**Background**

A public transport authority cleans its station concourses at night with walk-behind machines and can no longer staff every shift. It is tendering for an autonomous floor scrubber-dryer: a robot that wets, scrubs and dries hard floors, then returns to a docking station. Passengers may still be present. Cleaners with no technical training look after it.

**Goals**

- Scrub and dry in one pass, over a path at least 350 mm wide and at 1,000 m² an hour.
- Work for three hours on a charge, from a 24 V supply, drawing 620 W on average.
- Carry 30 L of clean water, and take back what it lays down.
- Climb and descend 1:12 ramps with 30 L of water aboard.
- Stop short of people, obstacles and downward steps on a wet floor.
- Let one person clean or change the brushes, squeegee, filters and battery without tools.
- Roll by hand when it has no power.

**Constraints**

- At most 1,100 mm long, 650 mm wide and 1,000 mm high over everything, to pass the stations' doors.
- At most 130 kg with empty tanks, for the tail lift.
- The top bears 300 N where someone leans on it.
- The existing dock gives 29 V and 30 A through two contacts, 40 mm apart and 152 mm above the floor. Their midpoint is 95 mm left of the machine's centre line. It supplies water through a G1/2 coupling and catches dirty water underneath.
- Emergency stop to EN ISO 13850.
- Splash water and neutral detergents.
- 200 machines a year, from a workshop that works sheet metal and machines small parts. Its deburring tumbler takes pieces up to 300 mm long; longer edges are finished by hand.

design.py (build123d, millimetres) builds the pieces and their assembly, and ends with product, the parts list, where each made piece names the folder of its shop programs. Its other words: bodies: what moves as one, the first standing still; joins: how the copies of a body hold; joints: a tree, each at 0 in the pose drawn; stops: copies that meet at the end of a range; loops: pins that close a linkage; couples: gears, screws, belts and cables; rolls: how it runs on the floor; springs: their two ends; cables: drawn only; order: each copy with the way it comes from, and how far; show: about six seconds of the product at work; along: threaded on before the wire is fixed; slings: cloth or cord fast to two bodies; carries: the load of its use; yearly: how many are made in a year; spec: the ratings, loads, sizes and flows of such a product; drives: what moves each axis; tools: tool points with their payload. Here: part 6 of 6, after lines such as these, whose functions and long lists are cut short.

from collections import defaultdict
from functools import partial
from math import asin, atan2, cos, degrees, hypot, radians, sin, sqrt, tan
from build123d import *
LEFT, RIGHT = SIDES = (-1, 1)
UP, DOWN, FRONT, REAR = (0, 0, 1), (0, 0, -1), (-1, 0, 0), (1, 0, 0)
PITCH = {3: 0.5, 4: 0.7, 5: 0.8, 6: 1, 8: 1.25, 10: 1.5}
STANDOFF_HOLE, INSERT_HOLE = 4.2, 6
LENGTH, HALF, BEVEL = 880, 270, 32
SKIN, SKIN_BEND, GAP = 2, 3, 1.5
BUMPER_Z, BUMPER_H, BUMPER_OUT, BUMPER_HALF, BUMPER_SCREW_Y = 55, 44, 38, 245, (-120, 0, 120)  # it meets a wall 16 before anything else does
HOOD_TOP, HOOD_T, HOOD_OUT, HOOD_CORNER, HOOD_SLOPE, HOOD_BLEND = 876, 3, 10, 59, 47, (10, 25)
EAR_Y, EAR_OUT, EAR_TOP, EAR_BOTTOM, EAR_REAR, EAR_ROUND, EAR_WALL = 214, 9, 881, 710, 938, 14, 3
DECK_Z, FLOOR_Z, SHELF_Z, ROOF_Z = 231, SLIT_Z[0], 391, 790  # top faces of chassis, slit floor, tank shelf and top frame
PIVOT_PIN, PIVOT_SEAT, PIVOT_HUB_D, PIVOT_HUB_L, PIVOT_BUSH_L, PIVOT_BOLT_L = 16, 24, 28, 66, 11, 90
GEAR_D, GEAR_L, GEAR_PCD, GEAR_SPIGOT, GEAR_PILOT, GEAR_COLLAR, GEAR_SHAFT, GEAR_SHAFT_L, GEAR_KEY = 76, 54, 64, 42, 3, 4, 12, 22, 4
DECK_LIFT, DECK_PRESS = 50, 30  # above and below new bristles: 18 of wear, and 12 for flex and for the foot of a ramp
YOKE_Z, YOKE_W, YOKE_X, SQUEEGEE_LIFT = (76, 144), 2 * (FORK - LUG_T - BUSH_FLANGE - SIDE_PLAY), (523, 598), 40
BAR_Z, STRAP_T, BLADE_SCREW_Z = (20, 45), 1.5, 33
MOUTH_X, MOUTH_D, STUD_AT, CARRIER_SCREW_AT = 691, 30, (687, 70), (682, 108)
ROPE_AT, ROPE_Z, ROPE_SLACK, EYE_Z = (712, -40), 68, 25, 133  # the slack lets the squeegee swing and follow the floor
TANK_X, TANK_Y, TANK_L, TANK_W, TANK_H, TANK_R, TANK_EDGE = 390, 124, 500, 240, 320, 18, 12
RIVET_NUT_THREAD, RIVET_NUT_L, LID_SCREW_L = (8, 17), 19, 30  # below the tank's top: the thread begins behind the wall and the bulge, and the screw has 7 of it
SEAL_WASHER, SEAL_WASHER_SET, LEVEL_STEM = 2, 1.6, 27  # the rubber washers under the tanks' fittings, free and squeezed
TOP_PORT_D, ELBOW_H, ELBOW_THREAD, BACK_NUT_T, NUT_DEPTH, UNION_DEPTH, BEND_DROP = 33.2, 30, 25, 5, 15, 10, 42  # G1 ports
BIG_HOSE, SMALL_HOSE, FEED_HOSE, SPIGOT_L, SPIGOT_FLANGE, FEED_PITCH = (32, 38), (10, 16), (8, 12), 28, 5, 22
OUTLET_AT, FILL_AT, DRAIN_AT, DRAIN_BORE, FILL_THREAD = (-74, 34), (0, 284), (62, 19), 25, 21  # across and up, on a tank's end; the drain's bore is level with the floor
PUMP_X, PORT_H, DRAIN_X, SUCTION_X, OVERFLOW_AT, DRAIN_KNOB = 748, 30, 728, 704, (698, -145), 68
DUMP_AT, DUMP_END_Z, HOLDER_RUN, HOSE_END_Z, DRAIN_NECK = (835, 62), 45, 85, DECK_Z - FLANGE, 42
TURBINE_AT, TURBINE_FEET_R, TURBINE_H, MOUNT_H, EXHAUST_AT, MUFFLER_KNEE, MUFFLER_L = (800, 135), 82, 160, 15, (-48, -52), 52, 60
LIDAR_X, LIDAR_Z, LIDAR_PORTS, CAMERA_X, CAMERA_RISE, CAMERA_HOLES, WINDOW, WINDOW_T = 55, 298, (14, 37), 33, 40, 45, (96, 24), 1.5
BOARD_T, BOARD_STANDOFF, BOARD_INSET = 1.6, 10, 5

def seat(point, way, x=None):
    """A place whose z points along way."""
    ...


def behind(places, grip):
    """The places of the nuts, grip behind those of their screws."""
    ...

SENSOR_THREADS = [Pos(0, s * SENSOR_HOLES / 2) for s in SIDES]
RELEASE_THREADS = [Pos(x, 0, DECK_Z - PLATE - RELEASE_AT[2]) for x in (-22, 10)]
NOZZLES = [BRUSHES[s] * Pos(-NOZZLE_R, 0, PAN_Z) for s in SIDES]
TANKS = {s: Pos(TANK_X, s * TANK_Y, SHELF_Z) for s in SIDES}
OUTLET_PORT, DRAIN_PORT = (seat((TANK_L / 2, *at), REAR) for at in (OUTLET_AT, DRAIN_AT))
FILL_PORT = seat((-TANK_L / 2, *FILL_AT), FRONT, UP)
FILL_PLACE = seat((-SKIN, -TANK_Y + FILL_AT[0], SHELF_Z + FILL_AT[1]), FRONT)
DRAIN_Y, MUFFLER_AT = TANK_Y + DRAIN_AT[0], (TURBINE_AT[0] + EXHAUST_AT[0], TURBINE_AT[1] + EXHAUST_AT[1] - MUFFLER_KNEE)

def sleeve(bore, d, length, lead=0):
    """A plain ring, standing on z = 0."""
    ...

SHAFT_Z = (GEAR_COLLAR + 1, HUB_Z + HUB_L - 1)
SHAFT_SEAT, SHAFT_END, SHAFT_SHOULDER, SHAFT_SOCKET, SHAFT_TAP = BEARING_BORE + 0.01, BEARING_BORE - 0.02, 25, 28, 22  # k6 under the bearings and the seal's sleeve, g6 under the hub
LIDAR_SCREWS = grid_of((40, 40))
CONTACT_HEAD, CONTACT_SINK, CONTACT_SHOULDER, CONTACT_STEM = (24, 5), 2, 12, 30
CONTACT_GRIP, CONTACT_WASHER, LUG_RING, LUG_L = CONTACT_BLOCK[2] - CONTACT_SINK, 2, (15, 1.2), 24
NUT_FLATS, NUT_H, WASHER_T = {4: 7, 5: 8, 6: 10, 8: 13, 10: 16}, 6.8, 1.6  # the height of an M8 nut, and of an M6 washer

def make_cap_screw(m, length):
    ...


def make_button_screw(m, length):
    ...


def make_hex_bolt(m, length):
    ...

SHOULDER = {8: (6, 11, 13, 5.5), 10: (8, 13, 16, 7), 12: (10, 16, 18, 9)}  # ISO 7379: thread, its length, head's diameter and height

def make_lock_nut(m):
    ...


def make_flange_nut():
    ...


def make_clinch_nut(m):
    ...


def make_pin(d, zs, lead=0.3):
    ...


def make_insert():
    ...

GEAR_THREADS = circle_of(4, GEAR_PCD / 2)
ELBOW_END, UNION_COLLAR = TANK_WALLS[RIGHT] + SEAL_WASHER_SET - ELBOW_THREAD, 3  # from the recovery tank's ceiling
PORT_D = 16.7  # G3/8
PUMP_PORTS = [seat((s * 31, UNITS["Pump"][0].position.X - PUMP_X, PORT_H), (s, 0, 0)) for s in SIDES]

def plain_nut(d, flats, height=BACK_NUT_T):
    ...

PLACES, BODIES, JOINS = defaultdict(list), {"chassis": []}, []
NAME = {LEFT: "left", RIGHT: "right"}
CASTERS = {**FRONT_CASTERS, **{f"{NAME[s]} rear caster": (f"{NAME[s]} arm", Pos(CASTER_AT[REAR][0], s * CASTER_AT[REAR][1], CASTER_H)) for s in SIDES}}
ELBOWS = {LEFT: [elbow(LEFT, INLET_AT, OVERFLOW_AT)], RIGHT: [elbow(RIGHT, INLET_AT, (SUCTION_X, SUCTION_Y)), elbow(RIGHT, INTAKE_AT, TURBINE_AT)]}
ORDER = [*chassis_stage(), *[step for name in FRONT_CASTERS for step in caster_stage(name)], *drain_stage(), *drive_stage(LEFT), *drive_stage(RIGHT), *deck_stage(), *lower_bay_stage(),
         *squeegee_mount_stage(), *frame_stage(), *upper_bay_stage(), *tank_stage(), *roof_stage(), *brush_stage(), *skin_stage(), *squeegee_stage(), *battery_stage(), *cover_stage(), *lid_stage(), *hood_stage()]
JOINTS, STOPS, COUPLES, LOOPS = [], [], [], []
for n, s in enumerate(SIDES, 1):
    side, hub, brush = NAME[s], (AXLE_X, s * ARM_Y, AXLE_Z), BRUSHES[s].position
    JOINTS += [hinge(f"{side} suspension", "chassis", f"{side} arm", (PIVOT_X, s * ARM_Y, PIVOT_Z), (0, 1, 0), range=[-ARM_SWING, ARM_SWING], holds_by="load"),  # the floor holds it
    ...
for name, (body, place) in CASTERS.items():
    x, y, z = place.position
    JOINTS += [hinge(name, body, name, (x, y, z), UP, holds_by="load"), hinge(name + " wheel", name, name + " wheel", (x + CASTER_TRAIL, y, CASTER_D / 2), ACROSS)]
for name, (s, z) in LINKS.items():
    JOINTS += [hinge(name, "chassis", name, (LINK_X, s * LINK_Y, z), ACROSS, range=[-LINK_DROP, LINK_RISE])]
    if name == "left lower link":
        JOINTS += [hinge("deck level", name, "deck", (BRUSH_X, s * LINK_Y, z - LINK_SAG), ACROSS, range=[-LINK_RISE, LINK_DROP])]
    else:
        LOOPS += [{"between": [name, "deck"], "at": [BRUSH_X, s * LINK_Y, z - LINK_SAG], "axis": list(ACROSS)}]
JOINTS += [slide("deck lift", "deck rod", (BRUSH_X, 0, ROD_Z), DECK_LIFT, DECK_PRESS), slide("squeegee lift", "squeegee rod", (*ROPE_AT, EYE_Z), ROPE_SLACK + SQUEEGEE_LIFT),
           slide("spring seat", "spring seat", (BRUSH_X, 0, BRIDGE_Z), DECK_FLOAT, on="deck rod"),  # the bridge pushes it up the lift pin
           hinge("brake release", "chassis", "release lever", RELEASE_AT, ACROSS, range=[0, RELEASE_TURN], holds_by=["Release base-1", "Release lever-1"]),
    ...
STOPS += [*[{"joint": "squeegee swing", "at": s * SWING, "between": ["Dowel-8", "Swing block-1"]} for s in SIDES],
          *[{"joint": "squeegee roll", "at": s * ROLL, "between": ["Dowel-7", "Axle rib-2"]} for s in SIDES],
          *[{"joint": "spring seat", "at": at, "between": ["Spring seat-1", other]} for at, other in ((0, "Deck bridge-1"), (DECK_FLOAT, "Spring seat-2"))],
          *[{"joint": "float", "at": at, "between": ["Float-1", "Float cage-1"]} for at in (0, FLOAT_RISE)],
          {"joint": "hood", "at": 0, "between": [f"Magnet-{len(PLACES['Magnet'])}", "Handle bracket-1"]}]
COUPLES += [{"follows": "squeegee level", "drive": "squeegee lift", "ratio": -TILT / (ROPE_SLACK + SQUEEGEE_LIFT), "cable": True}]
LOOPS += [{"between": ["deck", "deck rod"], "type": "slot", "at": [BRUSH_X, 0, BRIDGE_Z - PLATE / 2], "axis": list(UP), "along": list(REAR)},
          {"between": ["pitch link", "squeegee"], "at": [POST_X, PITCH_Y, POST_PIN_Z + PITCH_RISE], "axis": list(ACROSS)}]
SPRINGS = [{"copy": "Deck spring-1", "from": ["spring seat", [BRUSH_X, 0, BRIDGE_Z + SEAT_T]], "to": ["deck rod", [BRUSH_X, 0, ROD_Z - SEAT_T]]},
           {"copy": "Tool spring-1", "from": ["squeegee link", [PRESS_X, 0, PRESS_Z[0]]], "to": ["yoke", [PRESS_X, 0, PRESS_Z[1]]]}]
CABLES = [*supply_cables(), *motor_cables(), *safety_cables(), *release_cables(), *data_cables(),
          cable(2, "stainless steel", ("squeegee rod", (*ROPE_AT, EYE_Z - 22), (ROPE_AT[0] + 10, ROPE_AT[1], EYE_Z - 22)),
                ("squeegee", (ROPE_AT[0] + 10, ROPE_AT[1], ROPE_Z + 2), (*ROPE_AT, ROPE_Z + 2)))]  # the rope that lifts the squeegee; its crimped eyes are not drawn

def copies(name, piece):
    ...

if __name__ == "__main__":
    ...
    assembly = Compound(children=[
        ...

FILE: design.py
        *copies("Insert", make_insert()),  # Insert
        *copies("Clinch stud", make_pin(5, (0, 15))),  # Clinch stud
        *copies("Standoff", sleeve(3, STANDOFF_HOLE, BOARD_STANDOFF)),  # Standoff
        *copies("Button screw M4x8", make_button_screw(4, 8)),  # Button screw M4x8
        *copies("Button screw M4x10", make_button_screw(4, 10)),  # Button screw M4x10
        *copies("Button screw M4x12", make_button_screw(4, 12)),  # Button screw M4x12
        *copies("Button screw M5x10", make_button_screw(5, 10)),  # Button screw M5x10
        *copies("Button screw M5x12", make_button_screw(5, 12)),  # Button screw M5x12
        *copies("Button screw M5x16", make_button_screw(5, 16)),  # Button screw M5x16
        *copies("Button screw M6x12", make_button_screw(6, 12)),  # Button screw M6x12
        *copies("Button screw M6x16", make_button_screw(6, 16)),  # Button screw M6x16
        *copies("Button screw M8x20", make_button_screw(8, 20)),  # Button screw M8x20
        *copies("Button screw M8x50", make_button_screw(8, 50)),  # Button screw M8x50
        *copies("Cap screw M3x6", make_cap_screw(3, 6)),  # Cap screw M3x6
        *copies("Cap screw M4x16", make_cap_screw(4, 16)),  # Cap screw M4x16
        *copies("Cap screw M5x16", make_cap_screw(5, 16)),  # Cap screw M5x16
        *copies("Cap screw M5x45", make_cap_screw(5, 45)),  # Cap screw M5x45
        *copies("Cap screw M6x40", make_cap_screw(6, 40)),  # Cap screw M6x40
        *copies("Cap screw M8x25", make_cap_screw(8, 25)),  # Cap screw M8x25
        *copies("Cap screw M10x20", make_cap_screw(10, 20)),  # Cap screw M10x20
        *copies("Hex bolt M6x12", make_hex_bolt(6, 12)),  # Hex bolt M6x12
        *copies("Hex bolt M10x90", make_hex_bolt(10, PIVOT_BOLT_L)),  # Hex bolt M10x90
        *copies("Lock nut M4", make_lock_nut(4)),  # Lock nut M4
        *copies("Lock nut M5", make_lock_nut(5)),  # Lock nut M5
        *copies("Lock nut M10", make_lock_nut(10)),  # Lock nut M10
        *copies("Flange nut M6", make_flange_nut()),  # Flange nut M6
        *copies("Brass nut M8", plain_nut(8, NUT_FLATS[8], NUT_H)),  # Brass nut M8
        *copies("Clinch nut M4", make_clinch_nut(4)),  # Clinch nut M4
        *copies("Clinch nut M5", make_clinch_nut(5)),  # Clinch nut M5
        *copies("Clinch nut M6", make_clinch_nut(6)),  # Clinch nut M6
    ])


def made(material, finish, **more):
    return {"material": material, "finish": finish, **more}


def bought(name, finish, grams, **more):
    return {"bought": name, "finish": finish, "grams": grams, **more}


def standard(name):
    return {"bought": name, "finish": "stainless steel"}


def thread(d, place, length, male=False, pitch=None):
    """A thread that runs from a place along its -z."""
    return {"male": male, "d": d, "pitch": pitch or PITCH[d], "from": list(place.position), "to": list((place * Pos(0, 0, -length)).position)}


def shoulder_screw(d, length):
    m, run, head, h = SHOULDER[d]
    grams = round((d * d * length + m * m * run + head * head * h) * 0.006)
    return bought(f"shoulder screw ISO 7379 {d}x{length} M{m} A2", "stainless steel", grams, threads=[thread(m, Pos(0, 0, -length), run, True)])


ALUMINIUM, BAR, STEEL, STAINLESS, TURNING, ACETAL = "aluminium 5052-H32", "aluminium 6061-T6", "mild steel S235", "stainless steel 304", "stainless steel 303", "acetal (POM)"
WHITE, ORANGE, DARK, BLACK, GREY = "#e6e2da paint", "#e03e16 paint", "#343230 paint", "#1b1b1d paint", "#45474a paint"
DRIVE = "planetary gearbox 30:1 with brushless motor 24 V 150 W, spring brake 0.45 N m with release lever, and safety encoder with two outputs"
BRUSH_DRIVE = "planetary gearbox 15:1 with DC motor 24 V 120 W"
DECK_LIFTER, SQUEEGEE_LIFTER = (f"self-locking linear actuator 24 V {watts} W, {newtons} N, with end switches" for watts, newtons in ((24, 500), (12, 200)))
WHEEL, CASTER = "drive wheel 200 x 50, polyurethane on aluminium, four bolts", "swivel caster 75 mm, 80 kg"
DISC = "disc brush 200 mm, polypropylene bristles, steel catch plate"
SHUT_OFF, HINGE = "float shut-off with demister screen, G1", "one-way torque hinge 8 N m, free to open"
BEND = "long swivel bend with a G1 union nut, PP"
RELEASE = "latching hand lever for two Bowden cables, with a 24 V switch"

OUTLET, DRAIN, FILL = (list((TANKS[s] * port).position) for s, port in ((LEFT, OUTLET_PORT), (RIGHT, DRAIN_PORT), (LEFT, FILL_PORT)))
FLOWS = [*[{"of": "water", "bar": 1, "in": OUTLET, "out": list(nozzle.position), "bore": 3.5} for nozzle in NOZZLES],
         {"of": "water", "bar": 1, "in": list(FILL_PLACE.position), "out": FILL, "bore": 5},
         {"of": "water", "bar": 0.03, "in": DRAIN, "out": [*DUMP_AT, DUMP_END_Z + 5], "bore": 22},
         {"of": "water", "bar": 0.01, "in": list(ELBOWS[LEFT][0].position), "out": [*OVERFLOW_AT, HOSE_END_Z + 5], "bore": 22},
         {"of": "air", "bar": 0.1, "in": [MOUTH_X, 0, BAR_Z[0] + 3], "out": [*MUFFLER_AT, HOSE_END_Z + 5], "bore": 2}]  # the basket's slots are the narrowest

PIECES = {
    # Skin
    "Left panel": made(ALUMINIUM, WHITE),
    "Right panel": made(ALUMINIUM, WHITE),
    "Right front panel": made(ALUMINIUM, WHITE),
    "Left upper panel": made(ALUMINIUM, WHITE),
    "Right upper panel": made(ALUMINIUM, WHITE),
    "Seam strip": made(ALUMINIUM, ORANGE),
    "Hatch": made(ALUMINIUM, ORANGE),
    "Service flap": made(ALUMINIUM, WHITE),
    "Battery door": made(ALUMINIUM, WHITE),
    "Hatch hook": made(ALUMINIUM, "aluminium"),
    "Rear panel": made(ALUMINIUM, DARK),
    "Grille": made(ALUMINIUM, DARK),
    "Front panel": made(ALUMINIUM, DARK),
    "Front upper panel": made(ALUMINIUM, DARK),
    "Camera window": made("acrylic", "clear"),
    "Rear light": made("PC", "#ffb43c plastic"),
    "Front light": made("PC", "#dfe6ff plastic"),
    "Hood": made("ABS", "#1b1b1d plastic"),
    "Left corner": made("ABS", "#1b1b1d plastic"),
    "Right corner": made("ABS", "#1b1b1d plastic"),
    "Handle bracket": made(STEEL, BLACK),
    "Handle": made(STEEL, DARK),
    "Hinge arm": made(ALUMINIUM, "aluminium"),
    "Hood bow": made(ALUMINIUM, "aluminium"),
    "Button backer": made(ALUMINIUM, "aluminium"),
    # Frame
    "Chassis": made(STEEL, GREY),
    "Rib": made(STEEL, GREY),
    "Axle rib": made(STEEL, GREY),
    "Gusset": made(STEEL, GREY),
    "Arm lug": made(STEEL, GREY),
    "Link lug": made(STEEL, GREY),
    "Caster bracket": made(STEEL, GREY),
    "Door post": made(STEEL, GREY),
    "Low pillar": made(BAR, "aluminium"),
    "High pillar": made(BAR, "aluminium"),
    "Slit spacer": made(BAR, "black anodised aluminium"),
    "Slit floor": made(ALUMINIUM, BLACK),
    "Tank shelf": made(ALUMINIUM, BLACK),
    "Top frame": made(ALUMINIUM, "aluminium"),
    # Running gear
    "Wheel arm": made(BAR, "aluminium"),
    "Tail bracket": made(STEEL, GREY),
    "Pivot hub": made(TURNING, "stainless steel"),
    "Pivot sleeve": made(TURNING, "stainless steel"),
    "Bearing housing": made(BAR, "aluminium"),
    "Wheel shaft": made("steel C45", "zinc steel", threads=[thread(8, Pos(0, 0, SHAFT_Z[1]), SHAFT_TAP)]),
    "Inner spacer": made(TURNING, "stainless steel"),
    "Outer spacer": made(BAR, "aluminium"),
    "Seal sleeve": made(TURNING, "stainless steel"),
    "Wheel hub": made(TURNING, "stainless steel"),
    "Hub washer": made(STAINLESS, "stainless steel"),
    "Drive gearbox": bought(DRIVE, "steel", 1150, threads=[thread(6, p, 16) for p in GEAR_THREADS]),
    "Drive output": bought(DRIVE, "steel", 150),
    "Drive motor": bought(DRIVE, "black paint", 850),
    "Drive rotor": bought(DRIVE, "steel", 380),
    "Drive brake": bought(DRIVE, "zinc steel", 450),
    "Brake lever": bought(DRIVE, "zinc steel", 20),
    "Drive encoder": bought(DRIVE, "black plastic", 40),
    "Release base": bought(RELEASE, "zinc steel", 140, threads=[thread(4, p, 8) for p in RELEASE_THREADS]),
    "Release lever": bought(RELEASE, "red plastic", 60),
    "Wheel rim": bought(WHEEL, "aluminium", 850, material="aluminium"),
    "Tyre": bought(WHEEL, "#4a4a4c rubber", 500, material="polyurethane"),
    "Caster plate": bought(CASTER, "zinc steel", 190),
    "Caster fork": bought(CASTER, "zinc steel", 200),
    "Caster wheel": bought(CASTER, "#4a4a4c plastic", 110),
    "Bearing inner ring": {"bought": "BEARING 6004"},
    "Bearing outer ring": {"bought": "BEARING 6004"},
    "Shaft seal": bought("shaft seal DIN 3760 25x35x7 NBR", "black rubber", 6, material="rubber NBR"),
    "Wheel key": bought("parallel key DIN 6885 A 6x6x14", "steel", 4),
    "Buffer": bought("parabolic rubber buffer 20 x 15 on a steel base with M6 stud", "black plastic", 12, threads=[thread(6, Pos(), 10, True)]),
    # Brush deck
    "Deck pan": made(STAINLESS, "stainless steel"),
    "Deck rim": made(STAINLESS, "stainless steel"),
    "Splash skirt": made("rubber EPDM", "black rubber"),
    "Skirt strap": made(STAINLESS, "stainless steel"),
    "Deck cheek": made(STAINLESS, "stainless steel"),
    "Deck bridge": made(STAINLESS, "stainless steel"),
    "Deck link": made(BAR, "aluminium"),
    "Deck spring": made(STAINLESS, "stainless steel"),
    "Spring seat": made(ACETAL, "white plastic"),
    "Nozzle": made(STAINLESS, "stainless steel"),
    "Brush hub": made(BAR, "aluminium"),
    "Brush gearbox": bought(BRUSH_DRIVE, "steel", 1050, threads=[thread(6, p, 16) for p in GEAR_THREADS]),
    "Brush output": bought(BRUSH_DRIVE, "steel", 150, threads=[thread(5, Pos(0, 0, GEAR_COLLAR + GEAR_SHAFT_L), 17)]),
    "Brush motor": bought(BRUSH_DRIVE, "black paint", 900),
    "Brush rotor": bought(BRUSH_DRIVE, "steel", 520),
    "Brush": bought(DISC, "#2b3f63 plastic", 440, material="PP"),
    "Catch plate": bought(DISC, "zinc steel", 48, material="steel"),
    "Deck actuator": bought(DECK_LIFTER, "dark grey plastic", 800),
    "Deck rod": bought(DECK_LIFTER, "stainless steel", 130, threads=[thread(8, Rot(180, 0, 0), 16)]),
    # Squeegee
    "Swing block": made(BAR, "aluminium"),
    "Squeegee yoke": made(BAR, "aluminium"),
    "Presser": made(STAINLESS, "stainless steel"),
    "Tool spring": made(STAINLESS, "stainless steel"),
    "Squeegee link": made(STAINLESS, "stainless steel"),
    "Pitch link": bought("turnbuckle link M8 with two rod ends, their spacers and lock nuts, 113 to 129 long, A2", "stainless steel", 110),
    "Squeegee post": made(BAR, "aluminium"),
    "Squeegee arm": made(STAINLESS, "stainless steel"),
    "Squeegee bar": made(BAR, "aluminium"),
    "Front blade": made("rubber NR", "#8f2a1e rubber"),
    "Rear blade": made("rubber NR", "#8f2a1e rubber"),
    "Front strap": made(STAINLESS, "stainless steel"),
    "Rear strap": made(STAINLESS, "stainless steel"),
    "Roller carrier": made(STAINLESS, "stainless steel"),
    "Roller": made(ACETAL, "grey plastic"),
    "Squeegee spout": made(BAR, "aluminium"),
    "Squeegee actuator": bought(SQUEEGEE_LIFTER, "dark grey plastic", 750),
    "Squeegee rod": bought(SQUEEGEE_LIFTER, "stainless steel", 130, threads=[thread(8, Rot(180, 0, 0), 16)]),
    "Eye bolt": bought("eye bolt M8 A2", "stainless steel", 35, threads=[thread(8, Pos(), 13, True)]),
    # Water and air
    "Clean tank": made("HDPE", "#d9e4ea plastic"),
    "Recovery tank": made("HDPE", "#70757a plastic"),
    "Small spigot": made("HDPE", "white plastic"),
    "Clean lid": made("HDPE", "#2f6fb3 plastic", folder="tank_lid"),
    "Recovery lid": made("HDPE", "#e0b21c plastic", folder="tank_lid"),
    "Lid gasket": made("foam", "black rubber"),
    "Tank band": made(STAINLESS, "stainless steel"),
    "Tank stop": made(ACETAL, "white plastic"),
    "Closed insert": bought("closed-end rivet nut M5 x 24, grip 3.5 to 6.5, with a 5 mm spacer head, A2", "stainless steel", 5, threads=[thread(5, Pos(0, 0, -RIVET_NUT_THREAD[0]), RIVET_NUT_THREAD[1] - RIVET_NUT_THREAD[0])]),
    "Elbow washer": bought("flat sealing washer G1, 33 x 42 x 2", "black rubber", 1.2, material="rubber EPDM"),
    "Sensor washer": bought("flat sealing washer 10 x 17 x 2", "black rubber", 0.4, material="rubber EPDM"),
    "Valve washer": bought("flat sealing washer G1/2, 21 x 30 x 2", "black rubber", 0.8, material="rubber EPDM"),
    "Elbow": bought("hose elbow G1 x 32, PP", "black plastic", 60, material="PP", threads=[thread(TOP_PORT_D, Pos(), ELBOW_THREAD, True, 2.309)]),
    "Elbow nut": bought("back nut G1", "stainless steel", 22, threads=[thread(TOP_PORT_D, Pos(0, 0, 5), 5, False, 2.309)]),
    "Inlet bend": bought(BEND, "black plastic", 45, material="PP"),
    "Union nut": bought(BEND, "black plastic", 10, material="PP", threads=[thread(TOP_PORT_D, Pos(0, 0, ELBOW_END + UNION_DEPTH), UNION_DEPTH + UNION_COLLAR, False, 2.309)]),
    "Strainer basket": made(STAINLESS, "stainless steel"),
    "Float cage": bought(SHUT_OFF, "white plastic", 60, material="PP", threads=[thread(TOP_PORT_D, Pos(), NUT_DEPTH, False, 2.309)]),
    "Float": bought(SHUT_OFF, "white plastic", 6, material="PP"),
    "Float valve": bought("compact float valve G1/2, 6 bar, with a 10 mm hose tail", "white plastic", 80, material="PP", threads=[thread(FILL_THREAD, Pos(0, 0, 14), 14, True, 1.814)]),
    "Level sensor": bought("reed-chain level sensor 270 mm, M10, 5 V", "stainless steel", 90, threads=[thread(10, Pos(0, 0, LEVEL_STEM), LEVEL_STEM, True)]),
    "Pump": bought("diaphragm pump 24 V 20 W, 2 L/min", "black plastic", 750, threads=[thread(PORT_D, p, 10, False, 1.337) for p in PUMP_PORTS]),
    "Strainer": bought("self-closing bowl strainer G3/8, 50 mesh", "clear", 90, material="PP", threads=[thread(PORT_D, Pos(), 9, True, 1.337)]),
    "Water valve": bought("solenoid valve 24 V 6 W, G3/8, normally shut", "#2f6fb3 plastic", 160, threads=[thread(PORT_D, Pos(), 9, True, 1.337)]),
    "Drain valve": bought("motorised ball valve DN25, 24 V 5 W, two wires, shuts without power, with hand override", "#2f6fb3 plastic", 480,
                          threads=[thread(TOP_PORT_D, seat((0, 0, -SPIGOT_FLANGE), DOWN), SPIGOT_FLANGE + NUT_DEPTH, False, 2.309)]),
    "Fill coupling": bought("bulkhead coupling G1/2 with check valve", "stainless steel", 80, threads=[thread(FILL_THREAD, Pos(), 12, True, 1.814)]),
    "Coupling nut": bought("back nut G1/2", "stainless steel", 12, threads=[thread(FILL_THREAD, Pos(0, 0, 5), 5, False, 1.814)]),
    "Turbine": bought("bypass vacuum turbine 24 V 300 W, 100 mbar sealed", "zinc steel", 2100),
    "Muffler": bought("foam-lined exhaust elbow with a 40 mm cuff and a 32 mm tail", "black rubber", 120, material="rubber EPDM"),
    "Muffler clip": bought("worm-drive hose clip 40-60", "stainless steel", 16),
    "Rubber mount": bought("vibration mount 20 x 15, M5 stud and nut", "black plastic", 14, threads=[thread(5, Pos(), 6, True), thread(5, Pos(0, 0, MOUNT_H), 9)]),
    "Water hose": bought("water hose 10 x 16", "#7fb2d9 rubber", 45, material="rubber EPDM"),
    "Fill hose": bought("water hose 10 x 16", "#7fb2d9 rubber", 20, material="rubber EPDM"),
    "Left feed hose": bought("polyurethane tube 8 x 12", "#7fb2d9 rubber", 60, material="TPU"),
    "Right feed hose": bought("polyurethane tube 8 x 12", "#7fb2d9 rubber", 65, material="TPU"),
    "Drain hose": bought("spiral hose 32 x 38", "dark grey rubber", 70, material="TPU"),
    "Dump hose": bought("stretch hose 32 x 38, 250 long and 1000 drawn out", "dark grey rubber", 120, material="TPU"),
    "Overflow hose": bought("spiral hose 32 x 38", "dark grey rubber", 230, material="TPU"),
    "Exhaust hose": bought("spiral hose 32 x 38", "dark grey rubber", 95, material="TPU"),
    "Air hose": bought("spiral hose 32 x 38", "dark grey rubber", 120, material="TPU"),
    "Suction hose": bought("spiral hose 32 x 38", "dark grey rubber", 270, material="TPU"),
    "Feed hose clip": bought("worm-drive hose clip 8-16", "stainless steel", 8),
    "Small hose clip": bought("worm-drive hose clip 12-20", "stainless steel", 10),
    "Big hose clip": bought("worm-drive hose clip 25-40", "stainless steel", 16),
    "Hose holder": bought("self-adhesive spring clip for a 38 mm hose", "black plastic", 8, material="PA6"),
    # Electrics
    "Battery tray": made(ALUMINIUM, "aluminium"),
    "Battery clamp": made(STAINLESS, "stainless steel"),
    "Cable rail": made(ALUMINIUM, "aluminium"),
    "Lidar bracket": made(ALUMINIUM, "aluminium"),
    "Camera bracket": made(ALUMINIUM, "aluminium"),
    "Sensor bracket": made(ALUMINIUM, "aluminium"),
    "Electronics box": made(ALUMINIUM, BLACK),
    "Box cover": made(ALUMINIUM, BLACK),
    "Box gasket": bought("self-adhesive EPDM foam tape 16 x 3", "black rubber", 7, material="foam"),
    "Power board": made("FR4", "green plastic"),
    "Control board": made("FR4", "green plastic"),
    "Contact block": made("PC V0", "white plastic"),
    "Charging contact": made("brass C360", "nickel", threads=[thread(8, Pos(0, 0, -CONTACT_GRIP - CONTACT_WASHER), CONTACT_STEM - CONTACT_GRIP - CONTACT_WASHER, True)]),
    "Ring lug": bought("ring lug DIN 46234 8-6, tinned copper", "nickel", 4, material="copper"),
    "Battery": bought("LiFePO4 battery pack 25.6 V 80 Ah with BMS, protection, thermistor, charge port and keyed plugs", "#26384f plastic", 16000),
    "Main fuse": bought("fuse holder with MIDI fuse 60 A 32 V", "black plastic", 60),
    "Logic fuse": bought("fuse holder with fuse 7.5 A 32 V", "black plastic", 60),
    "Charge fuse": bought("fuse holder with MIDI fuse 40 A 32 V", "black plastic", 60),
    "Fuse block": bought("fuse block with return bus, 32 V, blade fuses 20 A, 10 A, 10 A and 7.5 A", "black plastic", 110),
    "Contactor": bought("DC contactor 100 A with mirror contact, coil 24 V 2 W", "black plastic", 380),
    "Return bar": bought("bus bar 100 A, three studs", "black plastic", 90),
    "Drive controller": bought("dual brushless motor controller 24 V 2 x 20 A, brake outputs, STO, key input with precharge, CAN", "aluminium", 480),
    "Computer": bought("fanless navigation computer 12 V 25 W with inertial unit, CAN", "dark grey paint", 950),
    "Converter": bought("DC-DC converter 24 V to 12 V 8 A", "aluminium", 220),
    "Safety relay": bought("configurable safety controller 24 V 6 W with speed and direction monitoring for two encoders, 8k2 edge input, contactor monitoring, four safe outputs", "#e6c619 plastic", 240),
    "Lidar": bought("planar safety lidar 12 V 4 W, 310 degrees, switched fields", "black plastic", 260, threads=[thread(4, p, 9) for p in behind(LIDAR_SCREWS, 0)]),
    "Camera": bought("depth camera USB 5 V 2 W", "dark grey plastic", 75, threads=[thread(3, p, 6) for p in behind([Pos(s * CAMERA_HOLES / 2, 0) for s in SIDES], 0)]),
    "Drop sensor": bought("safety time-of-flight drop sensor 24 V 1 W, two safe outputs, IP67", "black plastic", 25, threads=[thread(4, p, 9) for p in SENSOR_THREADS]),
    "Sonar": bought("twin-head ultrasonic sensor 5 V 0.1 W with a keyed socket", "black plastic", 25),
    "Bumper": bought("safety edge 490 mm on an aluminium rail, 8k2, 24 V", "black plastic", 380, threads=[thread(4, seat((0, y, 0), REAR), 10) for y in BUMPER_SCREW_Y]),
    "Rear LED tape": bought("self-adhesive LED tape 12 V 3 W, amber, with a plug on its lead", "#ffb43c plastic", 10),
    "Front LED tape": bought("self-adhesive LED tape 12 V 2 W, white, with a plug on its lead", "white plastic", 7),
    "Tail lamp": bought("self-adhesive LED marker lamp 12 V 0.5 W, red", "#d8281c plastic", 10),
    "Screen": bought("panel-mount touch screen 10 inch 12 V 6 W", "black plastic", 620),
    "Stop button": bought("emergency stop button 22 mm, 40 mm head", "red plastic", 30, threads=[thread(22, Pos(), 14, True, 1)]),
    "Stop contacts": bought("contact block, two break contacts, 24 V 6 A", "#e6c619 plastic", 35, threads=[thread(22, Rot(180, 0, 0), 13, False, 1)]),
    "Reset button": bought("push button 22 mm, flush, blue", "#2f6fb3 plastic", 15, threads=[thread(22, Pos(), 14, True, 1)]),
    "Reset contacts": bought("contact block, one make contact, 24 V 6 A", "black plastic", 20, threads=[thread(22, Rot(180, 0, 0), 13, False, 1)]),
    "Isolator knob": bought("isolator knob 22 mm", "red plastic", 30, threads=[thread(22, Pos(), 14, True, 1)]),
    "Isolator": bought("battery isolator switch 100 A 48 V", "black plastic", 160, threads=[thread(22, Rot(180, 0, 0), 13, False, 1)]),
    "Hood stay": bought("polyester webbing 20 x 380 with two eyelets", "black cloth", 10, material="cloth"),
    "Hinge base": bought(HINGE, "black paint", 70),
    "Hinge leaf": bought(HINGE, "black paint", 60),
    # Fasteners
    "Apron grommet": bought("push-in grommet for a 12 mm hole, 3 mm groove", "black rubber", 0.7, material="rubber EPDM"),
    "Floor grommet": bought("push-in grommet for a 12 mm hole, 1.5 mm groove", "black rubber", 0.6, material="rubber EPDM"),
    "Grommet": bought("cable grommet for a 30 mm hole, 3 mm groove", "black rubber", 2, material="rubber EPDM"),
    "Box grommet": bought("cable grommet for a 30 mm hole, 2 mm groove", "black rubber", 2, material="rubber EPDM"),
    "Shelf edging": bought("adhesive-lined grommet edging for 3 mm sheet", "black rubber", 6, material="rubber EPDM"),
    "Box edging": bought("adhesive-lined grommet edging for 2 mm sheet", "black rubber", 5, material="rubber EPDM"),
    "Bush 16": bought("flanged polymer bush 16x18x12", "grey plastic", 1, material="acetal (POM)"),
    "Bush 12": bought("flanged polymer bush 12x14x9", "grey plastic", 1, material="acetal (POM)"),
    "Bush 8": bought("flanged polymer bush 8x10x4", "grey plastic", 1, material="acetal (POM)"),
    "Shoulder screw 8x8": shoulder_screw(8, 8),
    "Shoulder screw 8x20": shoulder_screw(8, 20),
    "Shoulder screw 8x16": shoulder_screw(8, 16),
    "Shoulder screw 10x80": shoulder_screw(10, 80),
    "Shoulder screw 12x50": shoulder_screw(12, 50),
    "Shoulder screw 12x80": shoulder_screw(12, 80),
    "Shoulder screw 12x90": shoulder_screw(12, 90),
    "Thumb screw M4x12": bought("flat knurled thumb screw DIN 653 M4x12, stainless", "stainless steel", 7, threads=[thread(4, Pos(), 12, True)]),
    "Thumb screw M5x10": bought("knurled thumb screw DIN 464 M5x10 A2", "stainless steel", 14, threads=[thread(5, Pos(), 10, True)]),
    "Thumb screw M5x30": bought("knurled thumb screw DIN 464 M5x30 A2", "stainless steel", 17, threads=[thread(5, Pos(), LID_SCREW_L, True)]),
    "Black screw M4x10": {"bought": "ISO7380 M4x10", "finish": "blackened steel"},
    "Black cap screw M4x8": {"bought": "ISO4762 M4x8", "finish": "blackened steel"},
    "Stud M8x45": standard("ROD M8x45"),
    "Hand nut": standard("DIN466 M8"),
    "Wide washer M5": bought("washer ISO 7093 M5 A2", "stainless steel", 1.5),
    "Washer M6": standard("ISO7089 M6"),
    "Wide washer M8": bought("washer ISO 7093 M8 A2", "stainless steel", 6),
    "Spring washer M8": bought("conical spring washer DIN 6796 M8 A2", "stainless steel", 3),
    "Dowel": bought("grooved pin ISO 8740 6x12 A2", "stainless steel", 2.6),
    "Magnet": {"bought": "MAGNET 15x3"},
    "Door magnet": {"bought": "MAGNET 15x2"},
    "Rubber foot": {"bought": "FOOT 10x3"},
    "Insert": {"bought": "INSERT M5x5"},
    "Clinch stud": {"bought": "STUD M5x15"},
    "Standoff": {"bought": "STANDOFF M3x10"},
    "Button screw M4x8": standard("ISO7380 M4x8"),
    "Button screw M4x10": standard("ISO7380 M4x10"),
    "Button screw M4x12": standard("ISO7380 M4x12"),
    "Button screw M5x10": standard("ISO7380 M5x10"),
    "Button screw M5x12": standard("ISO7380 M5x12"),
    "Button screw M5x16": standard("ISO7380 M5x16"),
    "Button screw M6x12": standard("ISO7380 M6x12"),
    "Button screw M6x16": standard("ISO7380 M6x16"),
    "Button screw M8x20": standard("ISO7380 M8x20"),
    "Button screw M8x50": standard("ISO7380 M8x50"),
    "Cap screw M3x6": standard("ISO4762 M3x6"),
    "Cap screw M4x16": standard("ISO4762 M4x16"),
    "Cap screw M5x16": standard("ISO4762 M5x16"),
    "Cap screw M5x45": standard("ISO4762 M5x45"),
    "Cap screw M6x40": standard("ISO4762 M6x40"),
    "Cap screw M8x25": standard("ISO4762 M8x25"),
    "Cap screw M10x20": standard("ISO4762 M10x20"),
    "Hex bolt M6x12": standard("ISO4017 M6x12"),
    "Hex bolt M10x90": standard("ISO4017 M10x90"),
    "Lock nut M4": standard("ISO10511 M4"),
    "Lock nut M5": standard("ISO7040 M5"),
    "Lock nut M10": standard("ISO7040 M10"),
    "Flange nut M6": bought("serrated flange nut DIN 6923 M6 A2", "stainless steel", 3, threads=[thread(6, Pos(0, 0, 6), 6)]),
    "Brass nut M8": {"bought": "ISO4032 M8", "finish": "brass"},
    "Clinch nut M4": {"bought": "CLINCH M4"},
    "Clinch nut M5": {"bought": "CLINCH M5"},

    "Clinch nut M6": {"bought": "CLINCH M6"},
}

product = {
    "name": "D3 autonomous floor scrubber",
    "yearly": 200,
    "pieces": {name: entry if "bought" in entry else {"folder": name.lower().replace(" ", "_"), **entry} for name, entry in PIECES.items()},
    "bodies": BODIES,
    "joins": JOINS,
    "joints": JOINTS,
    "stops": STOPS,
    "loops": LOOPS,
    "couples": COUPLES,
    "springs": SPRINGS,
    "slings": [["Suction hose-1", "chassis", "squeegee"], ["Left feed hose-1", "chassis", "deck"], ["Right feed hose-1", "chassis", "deck"],
               ["Hood stay-1", "chassis", "hood"], ["Hood stay-2", "chassis", "hood"]],
    "cables": CABLES,
    "rolls": {"along": list(FRONT), "wheels": [*[[f"{NAME[s]} wheel", f"Tyre-{n}"] for n, s in enumerate(SIDES, 1)], *[[f"{name} wheel", f"Caster wheel-{n}"] for n, name in enumerate(CASTERS, 1)]]},
    # 150 W at 3,000 rpm is 0.48 N m; 120 W is 0.38 N m; the gearboxes pass nine tenths
    "drives": [*[{"joint": f"{NAME[s]} wheel", "by": [f"Drive motor-{n}", f"Drive rotor-{n}"], "rated": 13, "peak": 26, "speed": 600, "brake": True} for n, s in enumerate(SIDES, 1)],
               *[{"joint": f"{NAME[s]} brush", "by": [f"Brush motor-{n}", f"Brush rotor-{n}"], "rated": 5, "peak": 10, "speed": 1200} for n, s in enumerate(SIDES, 1)],
               {"joint": "deck lift", "by": ["Deck actuator-1", "Deck rod-1"], "rated": 500, "peak": 500, "speed": 10},
               {"joint": "squeegee lift", "by": ["Squeegee actuator-1", "Squeegee rod-1"], "rated": 200, "peak": 200, "speed": 10}],
    "tools": [{"on": "Clean tank-1", "at": [TANK_X, -TANK_Y, SHELF_Z + TANK_H / 2], "payload_kg": 30}],
    "carries": [{"on": ["Clean tank-1"], "newtons": 300}],
    "order": ORDER,
    "show": [{"move": {"deck lift": DECK_LIFT, "squeegee lift": ROPE_SLACK + SQUEEGEE_LIFT}, "seconds": 1},
             {"move": {"roll": -300}, "seconds": 1},
             {"move": {"deck lift": 0, "squeegee lift": 0}, "light": True, "seconds": 1},
             {"move": {"roll": 600, "left brush": 2400, "right brush": 2400, "squeegee swing": 10}, "seconds": 2, "steady": True},
             {"move": {"hood": 70, "squeegee swing": 0}, "seconds": 1.5}],
    "spec": {"size": [EAR_REAR + SKIN + BUMPER_OUT, 2 * (HALF + HOOD_OUT), HOOD_TOP + 24], "grams": 100000, "volts": 24, "watts": 620, "run_hours": 3,
             "flows": FLOWS, "mates": [["Fill coupling-1", "G1/2"]]},
}
